Subject: Toothed ditching bucket for a 1 t mini excavator

Hello,

We hire out mini excavators to drainage and garden contractors. They cut shallow ditches with a straight bucket and then trim the banks by hand. We want a toothed bucket that leaves a flat floor and sloped banks in one pass. We expect to need 1,500 a year.

The ditch floor should be no wider than 220 mm, with banks at 50 to 70 degrees from level. The bucket must hold at least 20 litres struck. It may be 550 mm wide at most, to fit our trailer cradle, and 700 mm at most from arm pin to tooth tip. Two people lift it on and off, so 45 kg is the limit.

It hangs on the machine's own two pins, 25 mm f7 at 140 mm centres. The arm is 134 mm wide. Its nose needs a clear radius of 60 mm round the arm pin, and the link's end needs 40 mm round the link pin. An M8 bolt holds each pin, 95.5 mm to one side of the arm's middle.

The machine pulls with 10 kN at the teeth when it curls and pushes with 7 kN when it opens. All of that can land on one tooth when it meets a stone. Nothing should bend for good at one and a half times those loads. Drivers also slew with the teeth in the ground.

The soil is wet clay with flints, and the buckets stand outdoors all year. A driver must be able to change worn teeth on site with one ordinary socket wrench.

Our own workshop will build it, for no more than €300 each. It is a plate and welding shop. It has no large press, and trained welders are its scarcest people.

Regards,
Hire fleet manager

**Design reasoning**

## What the soil and the machine ask

Positions are back from the nose of the base edge (y) and up from its underside (z).

- **Tip load:** 10 kN, square to the tip's radius about the arm pin. That is about 7 kN back and 7 kN down.
- **Link pin:** the tip radius is 595 mm, so with the link square to the line of pins it carries 10 × 595 / 140 = 42.5 kN.
- **Arm pin:** at most 42.5 + 10 = 52.5 kN.
- **Opening:** 7 kN the other way, which lifts the tip.
- **Proof:** 1.5 times each, on one tooth.

## Choosing the shape of the ditch

The base edge is 188 mm wide. Capacity wants the sides to lean far out; the trailer cradle limits them.

| Choice | Option | Result | Verdict |
|---|---|---|---|
| Sides | 70° from level | about 21 litres | too close to 20 |
| | 50° from level | about 630 mm over the cheeks | too wide |
| | **61° from level** | about 25 litres, 478 mm | chosen |
| Scoop | flat floor, back and roof | about 0.6 m more weld, across the soil's path | costs welders' time |
| | **one rolled shell** | no seam across it | chosen |
| Top | one thick flat plate | about 27 mm thick, 15 kg | too heavy |
| | **hollow beam of 6 mm sheet** | about 7 kg | chosen |
| Teeth | welded on | needs a welder on site | fails the brief |
| | one bolt each | can swivel when the machine slews | loses |
| | **two bolts each** | one socket | chosen |

Capacity: the scoop's side section is about 83,000 mm², and its mean inside width is about 300 mm, which gives 25 litres.

The shell, sides and beam covers are 6 mm sheet, about 19 kg in all. At 8 mm they would gain 6 kg and take the bucket to its 45 kg limit.

## Getting the digging load up to the pins

The teeth load the base edge. The side cutters stand on it and carry the load up to upright cheeks, and the beam carries it inward to the ears.

**Side cutters.** Suppose one 10 mm cutter takes all the bending from 10 kN in its own plane, while the rest of the scoop holds it sideways. At its knee the moment is about 4.6 kN·m and the section modulus about 12,600 mm³, so the stress is 365 MPa, or 548 at proof. S355 would already yield. Wear steel of 450 HB, which yields above 1,000 MPa, has margin and also suits an edge that slices flints.

**Beam.** The tip load acts about 540 mm from the beam's middle, a torque of 5.4 kN·m. The closed section encloses about 4,900 mm². Shear is 5.4×10⁶ / (2 × 4,900 × 6) = 92 MPa, or 138 MPa at proof, against about 205 MPa at yield. The covers are bent to leave 73 mm clear round the arm pin and 52 mm round the link pin.

**Ears.** These are 12 mm plates, 135 mm apart. They run down between three separate covers to the roof and so act as bulkheads in the beam. On one unbroken cover they would bend that 6 mm sheet. Gussets brace them sideways.

**Pins.** Bosses in the ears are reamed to 25.03 mm, which leaves at least 0.05 mm of play on an f7 pin. The long boss of each pair has a 9 mm cross hole for the M8 bolt.

## Holding a tooth that comes off with one socket

Each tooth has a fork. A web inside it seats on the base edge's bevel and takes the thrust. Its long strap is bolted down at 45 mm centres.

The tip load gives about 970 N·m about the web. The rear bolt, some 60 mm behind it, could hold that alone with 16 kN, or 24 at proof. An M12 of class 10.9 at 90 N·m clamps with about 37 kN.

The bolts have countersunk heads, 2 mm deep in the base edge, and square necks that lock there, so only the nut needs a tool. This sets the edge's thickness. The countersink is 7.5 mm deep and leaves 7.5 mm of square hole in 15 mm plate; 10 mm plate would leave 2.5 mm.

The fork is 14.9 mm high over a nose milled to 14.5 mm, so hardened castings slide on without fitting.

## Where the soil rubs

Wear steel costs more than S355 and takes more care to weld, so the €300 keeps it to the cutting edges and rubbing places. Two 10 mm strips run under the floor and round the heel, 2 mm beyond the side plates' edges. Plates of 6 mm cover the lower flanks.

## Pieces for a plate shop without a large press

| Piece | Material | Process, and what it asks |
|---|---|---|
| Base edge | wear steel 450 HB | laser cut; countersinks, nose and bevel milled |
| Shell | S355, 6 mm | laser cut, rolled to 130 mm outside radius |
| Side plates | S355, 6 mm | laser cut; flat, one blank for both sides |
| Side cutters | wear steel, 10 mm | laser cut, one bend at 30 mm inside radius, bevel ground |
| Wear plates | wear steel, 6 mm | laser cut; one blank |
| Wear strips | wear steel, 10 mm | laser cut from the cutters' plate, rolled |
| Three beam covers | S355, 6 mm | laser cut, two bends at 15 mm inside radius |
| Ears, gussets | S355, 12 and 8 mm | laser cut; flat |
| Four bosses | S355 | turned from tube; reamed after welding |
| Two teeth | 42CrMo4, 50 to 52 HRC | investment cast, hardened, tempered |

Casting the teeth gives fork, slots and nut seats without machining, which suits 3,000 a year. The fork needs a slide in the wax die that draws out to the rear.

Bought parts are four DIN 608 M12 × 40 plough bolts and four DIN 985 lock nuts, all zinc plated.

## Building it so that the pins line up

1. Tack the base edge to the shell, then add the side plates.
2. Weld the ears to the roof on a spacer jig. Add the covers, then the gussets.
3. Bring in the side cutters, then the wear strips and wear plates. Preheat wear steel seams to 100 °C, and never above 200 °C, which would soften the plate.
4. Weld in the bosses on alignment bars.
5. Let the body cool, then close the last 20 mm of each cover's rear seam, which has vented the beam.
6. Drill and ream each pair of bores in one pass, because welding pulls them out of line.
7. Blast, mask the bores and paint about 100 µm thick.
8. Push on the teeth, put the bolts in from below and tighten the nuts.

## Check against the brief

| Target | Verdict |
|---|---|
| Floor at most 220 mm | met: 188 mm |
| Flat floor | missed: the teeth reach 12 mm lower and score it; they must be redrawn level with the edge, unless the buyer accepts two grooves about 45 mm wide |
| Banks 50 to 70° | met, 61°, up to about 240 mm above the floor; missed above that |
| At least 20 litres | met: about 25, slightly less with the teeth counted |
| At most 550 mm wide | met: 478 mm, over the side plates' points |
| Pin to tip at most 700 mm | met: just under 600 mm, to the tip's lower edge |
| At most 45 kg | met by estimate: about 39 kg with welds; to be weighed |
| Pins, arm, M8 bolts, clear radii | met: 25.03 mm bores at 140 mm centres; 135 mm gap for the 134 mm arm; cross holes 95.5 mm from the middle; 73 mm clear for 60, 52 for 40 |
| 1.5 × 10 kN curling, one tooth | not shown: the beam's rear corners are too close to yield (see below) |
| 1.5 × 7 kN opening, one tooth | to be tested |
| Slewing | no figure worked: the buyer must give the side force, then teeth, bolts and ears be worked out for it and tested |
| Teeth changed with one socket | met: 19 mm |
| Outdoors all year | paint and zinc; to be tested |
| 1,500 a year | processes chosen for it; welding time to be tested |
| €300 | not costed: plate, castings and welding time must be priced before release; served by flat shared blanks, no press tools and wear steel only at cutting edges and rubbing places |

The cheeks' tails stand up to 20 mm outside the slope and groove the bank of a deeper ditch. Before release the buyer must give the greatest depth to be cut in one pass. Beyond 240 mm the leaning sides must run higher and the tails come in to the slope, which adds weight and means working out the beam's rear corners anew; beyond about 325 mm, where sides at 61° fill the cradle (188 + 2 × 325 / tan 61° = 548 mm), they must also stand steeper. The model has none of these changes yet: its sides still lean at 61° only up to about 240 mm, and its tails still stand outside the slope.

Weak spots:

- The beam's rear corners at the cheeks have little margin at proof load: I estimate 345 MPa against 355. Before release they need a detailed stress sum, and thicker outer covers if it fails.
- If 15 kN ever pushed one tip the opening way, the strap would yield at its front hole. Proof load that way is 10.5 kN.
- Teeth this hard resist wear but have limited toughness against blows. This stays open until impact tests; if they chip, they must be tempered softer.
- A pin of exactly 25.00 mm has only 0.03 mm of play, but the machine's f7 pins are at least 0.02 mm thinner.
- My starting allowance was 34 kg. The sizes above cost about 5 kg more.

design.py (build123d, millimetres) builds the pieces and their assembly, and ends with product, the parts list, where each made piece names the folder of its shop programs. Its other words: joins: how the copies of a body hold; order: each copy with the way it comes from, and how far; stands: false if it is held, hung or bolted down; mounted: what a wall, door or bench holds; part_of: the larger machine; carries: the load of its use; yearly: how many are made in a year; spec: the ratings, loads, sizes and flows of such a product.

FILE: design.py
"""Trapezoidal ditching bucket for a 1 t mini excavator: a welded body with two bolted teeth."""
from math import acos, asin, atan2, cos, degrees, radians, sin, tan

from build123d import *

# Sizes are given across (x), back from the nose of the base edge (y) and up from its underside (z); POSE then tips the bucket onto its heels.

# Base edge
EDGE_W, EDGE_L, EDGE_T = 188, 120, 15
BEVEL_L, BEVEL_LAND, EDGE_CORNER_R = 15, 4, 6
TOOTH_PITCH = 83
BOLT_Y, BOLT_PITCH = 23, 45  # tooth face: two M12 bolts at 45 mm centres
BOLT_HOLE, BOLT_HOLE_R, SINK_D = 13, 1, 28  # square and countersunk for DIN 608 M12, whose head lies 2 deep
LIP_SEAT, LIP_SEAT_L = 0.5, 25  # the nose is milled to thickness from below, so that every plate fits the teeth

# Sides
WIDTH = 470  # over the cheeks
LEAN = 29  # degrees from upright
KNEE_Z = 278  # where the leaning outer face meets the cheek's
SHEET_T = 6  # shell, side plates and wear plates
SIDE_LIP = 8  # the side plates stand past the shell, a land for the outer weld
WEAR_FRONT_Z, WEAR_REAR_Z, WEAR_INSET, WEAR_TIP_R = 54, 39, 9, 2

# Side cutter, with its cheek
CUTTER_T, CUTTER_BEVEL = 10, 6
CUTTER_BEND_R = 30
CUTTER_KNEE_Y = 224
CUTTER_HEEL_Y, CUTTER_ELBOW = 146, (156, 62)
NOTCH_Y = 333  # where cutter, side plate and roof meet
CHEEK_CORNERS = [(258, 378), (332, 374), (374, 324), (413, 254)]
CHEEK_TAIL_Y, CHEEK_R = 403, 8
BEND_K = 0.43  # neutral layer in bends of 1 to 3 thicknesses

# Shell: floor, rolled back and roof in one piece
FLOOR_Y, TONGUE_Y = 110, 148  # the floor's tongue passes between the cutters and laps onto the base edge
BACK_R = 130  # outside
ROOF_Y, ROOF_SLOPE = 260, 33
STRIP_W, STRIP_T, STRIP_Y, STRIP_WRAP = 30, 10, 130, 50  # a wear strip behind each tooth, under the floor and round the heel

# Top beam
COVER_T = 6  # thickness
COVER_SLOPES = (12, -40, -63)  # front, middle and rear leg
COVER_LEGS = (61, 58)  # front and middle leg, outside
COVER_BEND_R = 15
FIT_GAP = 0.15  # at each end of the covers and gussets, filled by their welds

# Hitch: pin-on face for 25 f7 pins, an arm 134 mm wide and 140 mm centres
EAR_GAP, EAR_T = 135, 12
ARM_PIN, PIN_CENTRES, PIN_SLOPE = (294, 428), 140, 34
ARM_LOBE_R, LINK_LOBE_R, SADDLE_R, THROAT_R = 32, 30, 110, 120
EAR_TAIL = 4  # the ears run down between the covers to the roof, and end this far behind them, in their rear weld
BOSS_D, BOSS_PLAY, BOSS_CHAMFER = 43, 0.4, 1
SPIGOT_D = 40  # the boss's shoulder stops it flush with the ear's inner face; it lies under the weld
PIN_BORE = 25.03  # reamed in line after welding; 0.05 to 0.09 of play on the pin
SHORT_BOSS_L, LONG_BOSS_L = 26, 37
CROSS_HOLE, CROSS_HOLE_AT = 9, 28  # for the machine's M8 retaining bolt
GUSSET_Y, GUSSET_T, GUSSET_EAR_Z, GUSSET_CHEEK_Z = 292, 8, 399, 371

# Tooth
TOOTH_W, TIP_W, STRAP_END_W, STRAP_END_R = 45, 41, 36, 17
TIP_Y, TIP_T, TIP_CORNER_R, STRAP_END_Y, STRAP_END_Z = -111, 7, 3, 89, 26
TOOTH_SWEEP, TOOTH_SWEEP_R = (-78, -2), 130  # the hollow run of the top face
TOOTH_CREST, STRAP_CROWN = (5, 35.5), (35, 34)
STRAP_TAPER_Y, STRAP_TAPER_R = 20, 170
TOOTH_EDGE_R, ROOT_R = 1.5, 2
FORK_Y, FORK_H = -14, 8
WEB_W, WEB_Y, WEB_H, WEB_R = 31, -6, 5.5, 2.5  # a web in the middle of the fork seats on the base edge's bevel
FORK_PLAY = 0.4  # over the lip, so that every tooth slides on as cast and hardened
LIP_T = 12
LIP_END_Y, LIP_LEAD, LIP_NOTCH = 21, 1.5, 26  # the lip has a lead-in, and is notched round the front bolt's head
SLOT_L = 15  # the bolt holes are long, so that the web comes home first
SEAT_Z, SEAT_W, SEAT_Y = 27, 28, 5  # takes a 19 mm socket
FLUTE_ROWS = [(-12, 23, 22), (-16, 14, 14), (-25, 11, 8.5), (-40, 11, 3.5), (-55, 11, -1), (-70, 12, -4), (-82, 16, -5), (-93, 22, -4)]  # y, wall, floor
FLUTE_R, FLUTE_DRAFT = 5, 10

# Bought fasteners: DIN 608 M12 x 40 and DIN 985 M12
BOLT_D, BOLT_THREAD, BOLT_L, BOLT_CHAMFER, HEAD_D, NECK_L, NECK_R = 12, 1.75, 40, 1.2, 24, 10.5, 1.5
CUP_D, CUP_DEPTH = 7, 0.8  # the hollow that thread rolling leaves in the tip
NUT_AF, NUT_HEX_H, NUT_H, NUT_CHAMFER, NUT_COLLAR_D, NUT_COLLAR_R = 19, 9, 12, 1.4, 18.5, 2

# Sizes that follow from these
SIN, COS, TAN = sin(radians(LEAN)), cos(radians(LEAN)), tan(radians(LEAN))
FOOT_X = WIDTH / 2 - KNEE_Z * TAN  # outer face of a side at z = 0
INNER_X = FOOT_X - SHEET_T / COS
CHEEK_X = WIDTH / 2 - CUTTER_T
EAR_X = EAR_GAP / 2 + EAR_T  # outer face of an ear
MIDDLE_SPAN, OUTER_SPAN = EAR_GAP - 2 * FIT_GAP, CHEEK_X - EAR_X - 2 * FIT_GAP
BACK_Z, HEEL_R = EDGE_T + BACK_R, BACK_R + SIDE_LIP
FLOOR_X = INNER_X + EDGE_T * TAN
TONGUE_X = FLOOR_X - (CUTTER_T - SHEET_T) / COS
BEVEL_SLOPE = (EDGE_T - BEVEL_LAND) / BEVEL_L
KNEE_HALF = (CUTTER_BEND_R + CUTTER_T) * tan(radians(LEAN / 2))
KNEE_START, NOTCH_Z = KNEE_Z / COS - KNEE_HALF, KNEE_Z + KNEE_HALF
KNEE_FLAT = radians(LEAN) * (CUTTER_BEND_R + BEND_K * CUTTER_T)
BOLTS = [(side * TOOTH_PITCH / 2, BOLT_Y + row * BOLT_PITCH) for side in (-1, 1) for row in (0, 1)]
LOW = (Align.CENTER, Align.CENTER, Align.MIN)


def toward(angle, length=1):
    return Vector(cos(radians(angle)), sin(radians(angle))) * length


def on_side(y, z):
    """A place on the leaning outer face, in the plane of the plate."""
    return Vector(y, z / COS)


def under_roof(y):
    """Height of the roof's underside."""
    return NOTCH_Z - (y - NOTCH_Y) * tan(radians(ROOF_SLOPE))


def at_knee(start, end_y):
    """Where a straight edge of the cutter, which leaves the bend at end_y, enters it."""
    return Vector(end_y - (end_y - start.X) * KNEE_FLAT / (KNEE_START + KNEE_FLAT - start.Y), KNEE_START)


TOE, HEEL, ELBOW = on_side(BEVEL_L, EDGE_T), on_side(CUTTER_HEEL_Y, EDGE_T - SIDE_LIP), on_side(*CUTTER_ELBOW)
KNEE_FRONT, KNEE_REAR = at_knee(TOE, CUTTER_KNEE_Y), at_knee(ELBOW, NOTCH_Y)
CUTTER_BAR = [TOE, Vector(EDGE_L, TOE.Y), Vector(EDGE_L, HEEL.Y), HEEL, ELBOW, KNEE_REAR, KNEE_FRONT]  # its heel hooks behind the base edge
ROOF_FRONT, ROOF_NORMAL = Vector(ROOF_Y, under_roof(ROOF_Y)), toward(90 - ROOF_SLOPE)
BACK_Y = ((ROOF_FRONT - Vector(0, BACK_Z)).dot(ROOF_NORMAL) - BACK_R + SHEET_T) / ROOF_NORMAL.X  # the back's axis: floor and roof are its tangents
ROOF_L = (Vector(BACK_Y, BACK_Z) - ROOF_FRONT).dot(toward(-ROOF_SLOPE))
LINK_PIN = Vector(ARM_PIN) + toward(-PIN_SLOPE, PIN_CENTRES)
PINS = [Vector(ARM_PIN), LINK_PIN]

# Outer line of the beam's covers: it starts at the roof's front edge and lands on its upper face
ROOF_CORNER = ROOF_FRONT + ROOF_NORMAL * SHEET_T
COVER = [ROOF_CORNER + toward(COVER_SLOPES[0] + 90, COVER_T)]
for slope, leg in zip(COVER_SLOPES, COVER_LEGS):
    COVER.append(COVER[-1] + toward(slope, leg))
COVER_REAR_LEG = (ROOF_CORNER - COVER[-1] + toward(COVER_SLOPES[2] + 90, COVER_T)).dot(ROOF_NORMAL) / toward(COVER_SLOPES[2]).dot(ROOF_NORMAL)
COVER.append(COVER[-1] + toward(COVER_SLOPES[2], COVER_REAR_LEG))
GUSSET_Z = COVER[0].Y + (GUSSET_Y + GUSSET_T - COVER[0].X) * tan(radians(COVER_SLOPES[0]))


def edge_outline():
    with BuildSketch() as outline:
        Rectangle(EDGE_W, EDGE_L, align=(Align.CENTER, Align.MIN))
        fillet(outline.vertices().group_by(Axis.Y)[0], EDGE_CORNER_R)
        with Locations(BOLTS):
            RectangleRounded(BOLT_HOLE, BOLT_HOLE, BOLT_HOLE_R, mode=Mode.SUBTRACT)
    return outline.sketch


def make_base_edge():
    with BuildPart() as edge:
        extrude(edge_outline(), EDGE_T)
        with BuildSketch(Plane.YZ):
            Polygon((0, BEVEL_LAND), (BEVEL_L, EDGE_T), (0, EDGE_T), align=None)
            Rectangle(LIP_SEAT_L, LIP_SEAT, align=Align.MIN)
        extrude(amount=EDGE_W, both=True, mode=Mode.SUBTRACT)
        with Locations([Location((x, y, 0), (180, 0, 0)) for x, y in BOLTS]):
            CounterSinkHole(BOLT_HOLE / 2, SINK_D / 2, counter_sink_angle=90)
    return edge.part


def make_shell():
    """The edges are cut square, so the lower corner of each meets the leaning side; the roof lies on the side plates and reaches the cheeks."""
    with BuildPart() as room:
        with BuildSketch(Plane.XZ):
            Polygon((-INNER_X, 0), (INNER_X, 0), (INNER_X + KNEE_Z * TAN, KNEE_Z), (-INNER_X - KNEE_Z * TAN, KNEE_Z), align=None)
        extrude(amount=-(BACK_Y + 2 * BACK_R))
    with BuildPart() as shell:
        for radius, start, arc, way in ((BACK_R, -90, 90, -1), (BACK_R - SHEET_T, 0, 90 - ROOF_SLOPE, 1)):
            with BuildLine(Plane.YZ.offset(-WIDTH / 2), mode=Mode.PRIVATE) as section:
                CenterArc((BACK_Y, BACK_Z), radius, start, arc)
            skin = Face.extrude(section.edge(), (WIDTH, 0, 0)) & room.part
            thicken(skin, SHEET_T, normal_override=(0, way, 0))
        with BuildSketch(Plane.XY.offset(EDGE_T)):
            for start, half in ((FLOOR_Y, TONGUE_X), (TONGUE_Y, FLOOR_X)):
                with Locations((0, start)):
                    Rectangle(2 * half, BACK_Y - start, align=(Align.CENTER, Align.MIN))
        with BuildSketch(Location((0, ROOF_FRONT.X, ROOF_FRONT.Y), (-ROOF_SLOPE, 0, 0))):
            Rectangle(2 * CHEEK_X, ROOF_L, align=(Align.CENTER, Align.MIN))
        extrude(amount=SHEET_T)
    return shell.part


def make_wear_strip():
    with BuildPart() as strip:
        with BuildLine(Plane.YZ):
            CenterArc((BACK_Y, BACK_Z), BACK_R, -90, STRIP_WRAP)
            Line((STRIP_Y, EDGE_T), (BACK_Y, EDGE_T))
        with BuildSketch(Plane.XZ.offset(-STRIP_Y)):
            with Locations((0, EDGE_T)):
                Rectangle(STRIP_W, STRIP_T, align=(Align.CENTER, Align.MAX))
        sweep()
    return strip.part


def heel_outline(radius):
    """What lies within this radius of the back's axis, or ahead of it, in the plane of a side."""
    with BuildSketch() as heel:
        with Locations(on_side(BACK_Y, BACK_Z)):
            Ellipse(radius, radius / COS)
        with Locations(on_side(0, BACK_Z - radius)):
            Rectangle(BACK_Y, WIDTH, align=Align.MIN)
        with Locations(on_side(BACK_Y, BACK_Z + radius / 2)):
            Rectangle(radius / 2, WIDTH, align=Align.MIN)
    return heel.sketch


def make_side_plate():
    """The inner corner of its top edge carries the roof, and a step hooks behind the roof's shoulder."""
    drop, rear = SHEET_T * SIN, BACK_Y + 2 * BACK_R
    step_y = BACK_Y + BACK_R * ROOF_NORMAL.X + FIT_GAP
    top = [on_side(y, under_roof(y) - drop + rise) for y, rise in ((rear, SHEET_T), (step_y, SHEET_T), (step_y, 0), (NOTCH_Y, 0))]
    with BuildPart() as plate:
        with BuildSketch():
            Polygon(on_side(CUTTER_HEEL_Y, 0), on_side(rear, 0), *top, KNEE_REAR, ELBOW, HEEL, align=None)
            add(heel_outline(HEEL_R), mode=Mode.INTERSECT)
        extrude(amount=SHEET_T)
    return plate.part


def make_wear_plate():
    radius = HEEL_R - WEAR_INSET
    front = HEEL + (ELBOW - HEEL) * ((WEAR_FRONT_Z / COS - HEEL.Y) / (ELBOW.Y - HEEL.Y))
    tip = on_side(BACK_Y + (radius**2 - (BACK_Z - WEAR_REAR_Z) ** 2) ** 0.5, WEAR_REAR_Z)
    with BuildPart() as plate:
        with BuildSketch() as outline:
            Polygon(HEEL * 2 - front, (tip.X, 0), tip, front, align=None)
            add(heel_outline(radius), mode=Mode.INTERSECT)
            fillet(outline.vertices().sort_by(Axis.X)[-1], WEAR_TIP_R)
        extrude(amount=SHEET_T)
    return plate.part


def cheek_outline():
    """The cutter's upright part, with the end of the bend at y = 0."""
    corners = [(CUTTER_KNEE_Y, NOTCH_Z), (NOTCH_Y, NOTCH_Z), (CHEEK_TAIL_Y, under_roof(CHEEK_TAIL_Y)), *CHEEK_CORNERS[::-1]]
    with BuildSketch() as cheek:
        Polygon([(y, z - NOTCH_Z) for y, z in corners], align=None)
        fillet([v for v in cheek.vertices() if v.Y > 1 or v.X > CHEEK_TAIL_Y + 1], CHEEK_R)
    return cheek.sketch


def make_left_cutter():
    """Lies on its outer face; the cheek is bent up, and the front edge is bevelled on the inside."""
    radius = CUTTER_BEND_R + CUTTER_T
    knee = [Pos(0, KNEE_START, radius) * Rot(LEAN * step / 2, 0, 0) * Pos(0, 0, -radius) for step in range(3)]
    with BuildPart() as cutter:
        with BuildSketch():
            Polygon(CUTTER_BAR, align=None)
        extrude(amount=CUTTER_T)
        with BuildSketch(Plane(KNEE_FRONT + Vector(0, 0, CUTTER_T), x_dir=(0, 0, -1), z_dir=TOE - KNEE_FRONT)):
            Polygon((0, 0), (CUTTER_BEVEL, 0), (0, CUTTER_BEVEL), align=None)
        extrude(amount=(TOE - KNEE_FRONT).length, mode=Mode.SUBTRACT)
        for step, place in enumerate(knee):
            front, rear = (start.X + (end - start.X) * step / 2 for start, end in ((KNEE_FRONT, CUTTER_KNEE_Y), (KNEE_REAR, NOTCH_Y)))
            with BuildSketch(place * Plane.XZ.location):
                with Locations((front, 0)):
                    Rectangle(rear - front, CUTTER_T, align=Align.MIN)
        loft()
        with BuildSketch(knee[-1]):
            add(cheek_outline())
        extrude(amount=CUTTER_T)
    return cutter.part


def make_right_cutter():
    return mirror(make_left_cutter(), about=Plane.YZ)


def beam_cover(span):
    inner = [COVER[0] + toward(COVER_SLOPES[0] - 90, COVER_T)]
    for corner, before, after in zip(COVER[1:], COVER_SLOPES, COVER_SLOPES[1:]):
        inner.append(corner + toward((before + after) / 2 - 90, COVER_T / cos(radians(before - after) / 2)))
    inner.append(COVER[-1] + toward(COVER_SLOPES[-1] - 90, COVER_T))
    with BuildPart() as cover:
        with BuildSketch(Plane.YZ):
            with BuildLine():
                FilletPolyline(COVER, radius=COVER_BEND_R + COVER_T)
                FilletPolyline(inner, radius=COVER_BEND_R)
                Line(COVER[0], inner[0])
                Line(COVER[-1], inner[-1])
            make_face()
        extrude(amount=span / 2, both=True)
    return cover.part


def make_middle_cover():
    return beam_cover(MIDDLE_SPAN)


def make_outer_cover():
    return beam_cover(OUTER_SPAN)


def apex(a, to_a, b, to_b):
    """The point at these distances from a and b, left of the line from a to b."""
    span = (b - a).length
    turn = degrees(acos((span**2 + to_a**2 - to_b**2) / (2 * span * to_a)))
    return a + (b - a).normalized().rotate(Axis.Z, turn) * to_a


def make_ear():
    """A bulkhead of the beam, which keeps it from folding."""
    arm, link = PINS
    toe, tail = COVER[0], ROOF_CORNER + toward(-ROOF_SLOPE, (COVER[-1].X + EAR_TAIL - ROOF_CORNER.X) / cos(radians(ROOF_SLOPE)))
    saddle = apex(arm, ARM_LOBE_R + SADDLE_R, link, LINK_LOBE_R + SADDLE_R)
    throat = apex(toe, THROAT_R, arm, ARM_LOBE_R + THROAT_R)
    arm_front, arm_rear = (arm + (centre - arm).normalized() * ARM_LOBE_R for centre in (throat, saddle))
    link_front = link + (saddle - link).normalized() * LINK_LOBE_R
    link_rear = apex(link, LINK_LOBE_R, tail, ((tail - link).length ** 2 - LINK_LOBE_R**2) ** 0.5)
    with BuildPart() as ear:
        with BuildSketch():
            with BuildLine():
                Polyline(toe, ROOF_CORNER, tail, link_rear)
                ThreePointArc(link_rear, link + toward(45, LINK_LOBE_R), link_front)
                RadiusArc(link_front, arm_rear, SADDLE_R)
                ThreePointArc(arm_rear, arm + toward(90, ARM_LOBE_R), arm_front)
                RadiusArc(arm_front, toe, THROAT_R)
            make_face()
            with Locations(PINS):
                Circle((SPIGOT_D + BOSS_PLAY) / 2, mode=Mode.SUBTRACT)
        extrude(amount=EAR_T)
    return ear.part


def make_gusset():
    with BuildPart() as gusset:
        with BuildSketch():
            Polygon((0, 0), (OUTER_SPAN, 0), (OUTER_SPAN, GUSSET_CHEEK_Z - GUSSET_Z), (0, GUSSET_EAR_Z - GUSSET_Z), align=None)
        extrude(amount=GUSSET_T)
    return gusset.part


def make_short_boss(length=SHORT_BOSS_L):
    with BuildPart() as boss:
        Cylinder(SPIGOT_D / 2, EAR_T, align=LOW)
        with Locations((0, 0, EAR_T)):
            Cylinder(BOSS_D / 2, length - EAR_T, align=LOW)
        Hole(PIN_BORE / 2)
        ends = boss.edges().filter_by(GeomType.CIRCLE).group_by(Axis.Z)
        chamfer(ends[0] + ends[-1], BOSS_CHAMFER)
    return boss.part


def make_long_boss():
    with BuildPart() as boss:
        add(make_short_boss(LONG_BOSS_L))
        with Locations(Plane.YZ * Pos(0, CROSS_HOLE_AT)):
            Hole(CROSS_HOLE / 2)
    return boss.part


def fork_room():
    """The room between and behind the tooth's strap and lip: close on the bevel in the middle, and open to the fork's root at each side."""
    lip_z, ramp_y = LIP_SEAT - FORK_PLAY, (WEB_H - BEVEL_LAND) / BEVEL_SLOPE
    with BuildPart() as sides:
        with BuildSketch(Plane.YZ.offset(WEB_W / 2)):
            Polygon((FORK_Y, lip_z), (BEVEL_L, lip_z), (BEVEL_L, EDGE_T), (FORK_Y, FORK_H), align=None)
        extrude(amount=TOOTH_W)
        fillet(sides.edges().filter_by(lambda edge: edge.center().X < TOOTH_W and edge.center().Y < BEVEL_L - 1), ROOT_R)
        mirror(about=Plane.YZ)
    with BuildPart() as room:
        with BuildSketch(Plane.YZ) as fork:
            Polygon((WEB_Y, lip_z), (LIP_END_Y - LIP_LEAD, lip_z), (LIP_END_Y, lip_z - LIP_LEAD), (LIP_END_Y, -LIP_T), (EDGE_L, -LIP_T),
                    (EDGE_L, EDGE_T), (BEVEL_L, EDGE_T), (ramp_y, WEB_H), (WEB_Y, WEB_H), align=None)
            fillet(fork.vertices().group_by(Axis.X)[0], WEB_R)
        extrude(amount=TOOTH_W, both=True)
        add(sides.part)
    return room.part

def make_tooth():
    """A cast chisel point with fluted flanks and a fork. The strap is bolted onto the base edge; the web takes thrust and digging load, the bolts a push from below."""
    with BuildPart() as flute:
        for y, wall, floor in FLUTE_ROWS:
            with BuildSketch(Plane.XZ.offset(-y)) as section:
                lean = TOOTH_W * tan(radians(FLUTE_DRAFT))
                Polygon((wall, floor), (TOOTH_W, floor), (TOOTH_W, floor + TOOTH_W), (wall - lean, floor + TOOTH_W), align=None)
                fillet(section.vertices().sort_by_distance((wall, floor))[0], FLUTE_R)
        loft()
    with BuildPart() as seat:
        with BuildSketch(Plane.XY.offset(SEAT_Z)):
            with Locations((0, SEAT_Y + STRAP_END_Y)):
                SlotOverall(2 * STRAP_END_Y, SEAT_W, rotation=90)
        extrude(amount=TOOTH_W)
        fillet(seat.edges().group_by(Axis.Z)[0], ROOT_R)
    tip, tail = (TIP_Y, TIP_T - LIP_T), (STRAP_END_Y + 1, STRAP_END_Z)
    with BuildPart() as tooth:
        with BuildSketch(Plane.XY.offset(-LIP_T)) as plan:
            Polygon((0, TIP_Y), (TIP_W / 2, TIP_Y), (TOOTH_W / 2, STRAP_TAPER_Y), (STRAP_END_W / 2, STRAP_END_Y), (0, STRAP_END_Y), align=None)
            mirror(about=Plane.YZ)
            fillet(plan.vertices().group_by(Axis.Y)[-1], STRAP_END_R)
            fillet(plan.vertices().group_by(Axis.Y)[1], STRAP_TAPER_R)
            fillet(plan.vertices().group_by(Axis.Y)[0], TIP_CORNER_R)
        extrude(amount=2 * TOOTH_W)
        with BuildSketch(Plane.YZ):
            with BuildLine():
                FilletPolyline(tip, TOOTH_SWEEP, TOOTH_CREST, radius=TOOTH_SWEEP_R)
                ThreePointArc(TOOTH_CREST, STRAP_CROWN, tail)
                Polyline(tail, (tail[0], -LIP_T), (TIP_Y, -LIP_T), tip)
            make_face()
        extrude(amount=TOOTH_W, both=True, mode=Mode.INTERSECT)
        fillet([edge for face in tooth.faces() if abs(face.normal_at().Z) > 0.5 for edge in face.edges()
                if abs(edge.center().X) > 1 or abs(edge.center().Y) > STRAP_END_Y - 1], TOOTH_EDGE_R)
        add([flute.part, flute.part.mirror(Plane.YZ), seat.part, fork_room()], mode=Mode.SUBTRACT)
        with BuildSketch(Plane.XY.offset(EDGE_T)):
            with Locations((0, BOLT_Y), (0, BOLT_Y + BOLT_PITCH)):
                SlotOverall(SLOT_L, BOLT_HOLE, rotation=90)
        extrude(amount=SEAT_Z - EDGE_T, mode=Mode.SUBTRACT)
        with Locations((0, BOLT_Y, -LIP_T)):
            Cylinder(LIP_NOTCH / 2, LIP_T + LIP_SEAT, align=LOW, mode=Mode.SUBTRACT)
    return tooth.part

def make_bolt():
    head_h, r = (HEAD_D - BOLT_D) / 2, BOLT_D / 2
    with BuildPart() as bolt:
        with BuildSketch(Plane.XZ):
            Polygon((0, 0), (0, CUP_DEPTH - BOLT_L), (CUP_D / 2, -BOLT_L), (r - BOLT_CHAMFER, -BOLT_L), (r, BOLT_CHAMFER - BOLT_L),
                    (r, -head_h), (HEAD_D / 2, 0), align=None)
        revolve(axis=Axis.Z)
        with BuildSketch():
            RectangleRounded(BOLT_D, BOLT_D, NECK_R)
        extrude(amount=-NECK_L)
    return bolt.part


def make_nut():
    with BuildPart() as nut:
        Cylinder(NUT_COLLAR_D / 2 + NUT_CHAMFER, NUT_HEX_H, align=LOW)
        chamfer(nut.edges().filter_by(GeomType.CIRCLE), NUT_CHAMFER)
        with BuildSketch():
            RegularPolygon(NUT_AF / 2, 6, major_radius=False)
        extrude(amount=NUT_HEX_H, mode=Mode.INTERSECT)
        Cylinder(NUT_COLLAR_D / 2, NUT_H, align=LOW)
        fillet(nut.edges().sort_by(Axis.Z)[-1], NUT_COLLAR_R)
        Hole(BOLT_D / 2)
    return nut.part


# The bucket rests on the lips of its teeth and on the heels of its wear strips
REACH = Vector(BACK_Y - LIP_END_Y, BACK_Z + LIP_T)
TILT = degrees(atan2(REACH.Y, REACH.X) - asin((BACK_R + STRIP_T) / REACH.length))
POSE = Pos(0, LIP_END_Y) * Rot(-TILT, 0, 0) * Pos(0, -LIP_END_Y, LIP_T)
AHEAD, UP = (Vector(way).rotate(Axis.X, -TILT) for way in ((0, -1, 0), (0, 0, 1)))

if __name__ == "__main__":
    left = POSE * Plane((-FOOT_X, 0, 0), x_dir=(0, 1, 0), z_dir=(COS, 0, SIN)).location
    right = POSE * Plane((FOOT_X, 0, 0), x_dir=(0, 1, 0), z_dir=(COS, 0, -SIN)).location
    across = POSE * Plane.YZ.location
    side_plate, wear_plate, wear_strip = make_side_plate(), make_wear_plate(), make_wear_strip()
    outer_cover, ear, gusset = make_outer_cover(), make_ear(), make_gusset()
    short_boss, long_boss, tooth, bolt, nut = make_short_boss(), make_long_boss(), make_tooth(), make_bolt(), make_nut()
    assembly = Compound(children=[
        POSE * make_base_edge(),  # Base edge-1
        POSE * make_shell(),  # Shell-1
        left * side_plate,  # Side plate-1
        right * Pos(0, 0, -SHEET_T) * side_plate,  # Side plate-2
        left * make_left_cutter(),  # Left side cutter-1
        right * Rot(0, 180, 0) * make_right_cutter(),  # Right side cutter-1
        left * Pos(0, 0, -SHEET_T) * wear_plate,  # Wear plate-1
        right * wear_plate,  # Wear plate-2
        *[POSE * Pos(side * TOOTH_PITCH / 2, 0) * wear_strip for side in (-1, 1)],  # Wear strip
        POSE * make_middle_cover(),  # Middle cover-1
        *[POSE * Pos(side * (EAR_X + CHEEK_X) / 2, 0) * outer_cover for side in (-1, 1)],  # Outer cover
        across * Pos(0, 0, -EAR_X) * ear,  # Ear-1
        across * Pos(0, 0, EAR_GAP / 2) * ear,  # Ear-2
        POSE * Location((-EAR_X - FIT_GAP, GUSSET_Y, GUSSET_Z), (90, 180, 0)) * gusset,  # Gusset-1
        POSE * Location((EAR_X + FIT_GAP, GUSSET_Y + GUSSET_T, GUSSET_Z), (90, 0, 0)) * gusset,  # Gusset-2
        *[across * Location((pin.X, pin.Y, -EAR_GAP / 2), (180, 0, 0)) * short_boss for pin in PINS],  # Short boss
        *[across * Pos(pin.X, pin.Y, EAR_GAP / 2) * long_boss for pin in PINS],  # Long boss
        *[POSE * Pos(side * TOOTH_PITCH / 2, 0) * tooth for side in (-1, 1)],  # Tooth
        *[POSE * Location((x, y, (SINK_D - HEAD_D) / 2), (180, 0, 0)) * bolt for x, y in BOLTS],  # Tooth bolt
        *[POSE * Pos(x, y, SEAT_Z) * nut for x, y in BOLTS],  # Lock nut
    ])

PAINT = "black paint"
S355, WEAR = "structural steel S355", "wear steel 450 HB"
MADE = {"Base edge": WEAR, "Shell": S355, "Side plate": S355, "Left side cutter": WEAR, "Right side cutter": WEAR, "Wear plate": WEAR,
        "Wear strip": WEAR, "Middle cover": S355, "Outer cover": S355, "Ear": S355, "Gusset": S355, "Short boss": S355, "Long boss": S355,
        "Tooth": "alloy steel 42CrMo4"}
# Gas metal arc welds, made in a fixture: 4 mm fillets inside and outside the shell and round the wear pieces, 6 mm at beam, ears and bosses; beads are not modelled
# The ears' fillets on the roof stop short of where the covers land; the last 20 mm of each cover's rear seam vent it, and are closed when the beam has cooled
WELDS = [("Base edge-1", "Shell-1"), ("Shell-1", "Middle cover-1")]
for n, cutter in ((1, "Left side cutter-1"), (2, "Right side cutter-1")):
    WELDS += [(f"Side plate-{n}", other) for other in ("Shell-1", cutter, f"Wear plate-{n}")]
    WELDS += [(cutter, other) for other in ("Base edge-1", "Shell-1", f"Outer cover-{n}")]
    WELDS += [(f"Ear-{n}", other) for other in ("Shell-1", "Middle cover-1", f"Outer cover-{n}")]
    WELDS += [(f"Gusset-{n}", other) for other in (f"Ear-{n}", f"Outer cover-{n}", cutter)]
    WELDS += [("Shell-1", f"Outer cover-{n}"), ("Shell-1", f"Wear strip-{n}"), ("Ear-1", f"Short boss-{n}"), ("Ear-2", f"Long boss-{n}")]
BREAKOUT, DIGGING = 10000, [0, 0.7, -0.7]  # the soil's push on the tips, square to their radius about the arm pin

product = {
    "name": "Trapezoidal ditching bucket",
    "yearly": 1500,
    "part_of": "mini excavator",
    "pieces": {
        **{name: {"folder": name.lower().replace(" ", "_"), "material": material, "finish": PAINT} for name, material in MADE.items()},
        "Tooth bolt": {"bought": "plough bolt DIN 608 M12x40, countersunk with square neck, class 10.9",  # yellow passivated
                       "finish": "#cfc48e zinc", "material": "bolt steel 23MnB4", "grams": 44,
                       "threads": [{"male": True, "d": BOLT_D, "pitch": BOLT_THREAD, "from": [0, 0, -NECK_L - 2 * BOLT_THREAD], "to": [0, 0, -BOLT_L]}]},
        "Lock nut": {"bought": "nylon-insert lock nut DIN 985 M12, class 10", "finish": "zinc steel", "material": "bolt steel 23MnB4", "grams": 17,
                     "threads": [{"male": False, "d": BOLT_D, "pitch": BOLT_THREAD, "from": [0, 0, 0], "to": [0, 0, NUT_HEX_H]}]},
    },
    "stands": False,  # it hangs on the machine's two pins, and turns on the front one; off the machine it stands as drawn
    "mounted": [f"{kind} boss-{n}" for kind in ("Short", "Long") for n in (1, 2)],
    "carries": [{"on": ["Tooth-1", "Tooth-2"], "newtons": BREAKOUT, "way": DIGGING}],
    "spec": {"grams": 34000,
             "loads": [{"on": "Tooth-2", "newtons": BREAKOUT, "way": DIGGING, "at": (POSE * Pos(TOOTH_PITCH / 2, TIP_Y, TIP_T / 2 - LIP_T)).position}]},  # one tip on a stone
    "joins": [[a, b, "weld"] for a, b in WELDS],
    "order": [
        {"put": ["Shell-1"]},
        {"put": ["Base edge-1"], "from": AHEAD, "travel": 50},
        {"put": ["Side plate-1"], "from": [-1, 0, 0], "travel": 200},
        {"put": ["Side plate-2"], "from": [1, 0, 0], "travel": 200},
        {"put": ["Ear-1", "Ear-2"], "from": UP, "travel": 200},  # on a jig whose spacer sets their gap
        {"put": ["Middle cover-1", "Outer cover-1", "Outer cover-2"], "from": UP, "travel": 250},
        {"put": ["Gusset-1", "Gusset-2"], "from": AHEAD, "travel": 100},
        {"put": ["Left side cutter-1"], "from": [-1, 0, 0], "travel": 200},
        {"put": ["Right side cutter-1"], "from": [1, 0, 0], "travel": 200},
        {"put": ["Wear strip-1", "Wear strip-2"], "from": -UP, "travel": 80},
        {"put": ["Wear plate-1"], "from": [-1, 0, 0], "travel": 200},
        {"put": ["Wear plate-2"], "from": [1, 0, 0], "travel": 200},
        {"put": ["Short boss-1", "Short boss-2"], "from": [-1, 0, 0], "travel": 40},
        {"put": ["Long boss-1", "Long boss-2"], "from": [1, 0, 0], "travel": 40},  # on alignment bars; then each pair is drilled and reamed in one pass, and the body is painted
        {"put": ["Tooth-1", "Tooth-2"], "from": AHEAD, "travel": 120},
        {"put": [f"Tooth bolt-{n}" for n in range(1, 5)], "from": -UP, "travel": 70},
        {"put": [f"Lock nut-{n}" for n in range(1, 5)], "from": UP, "travel": 30},
    ],
}
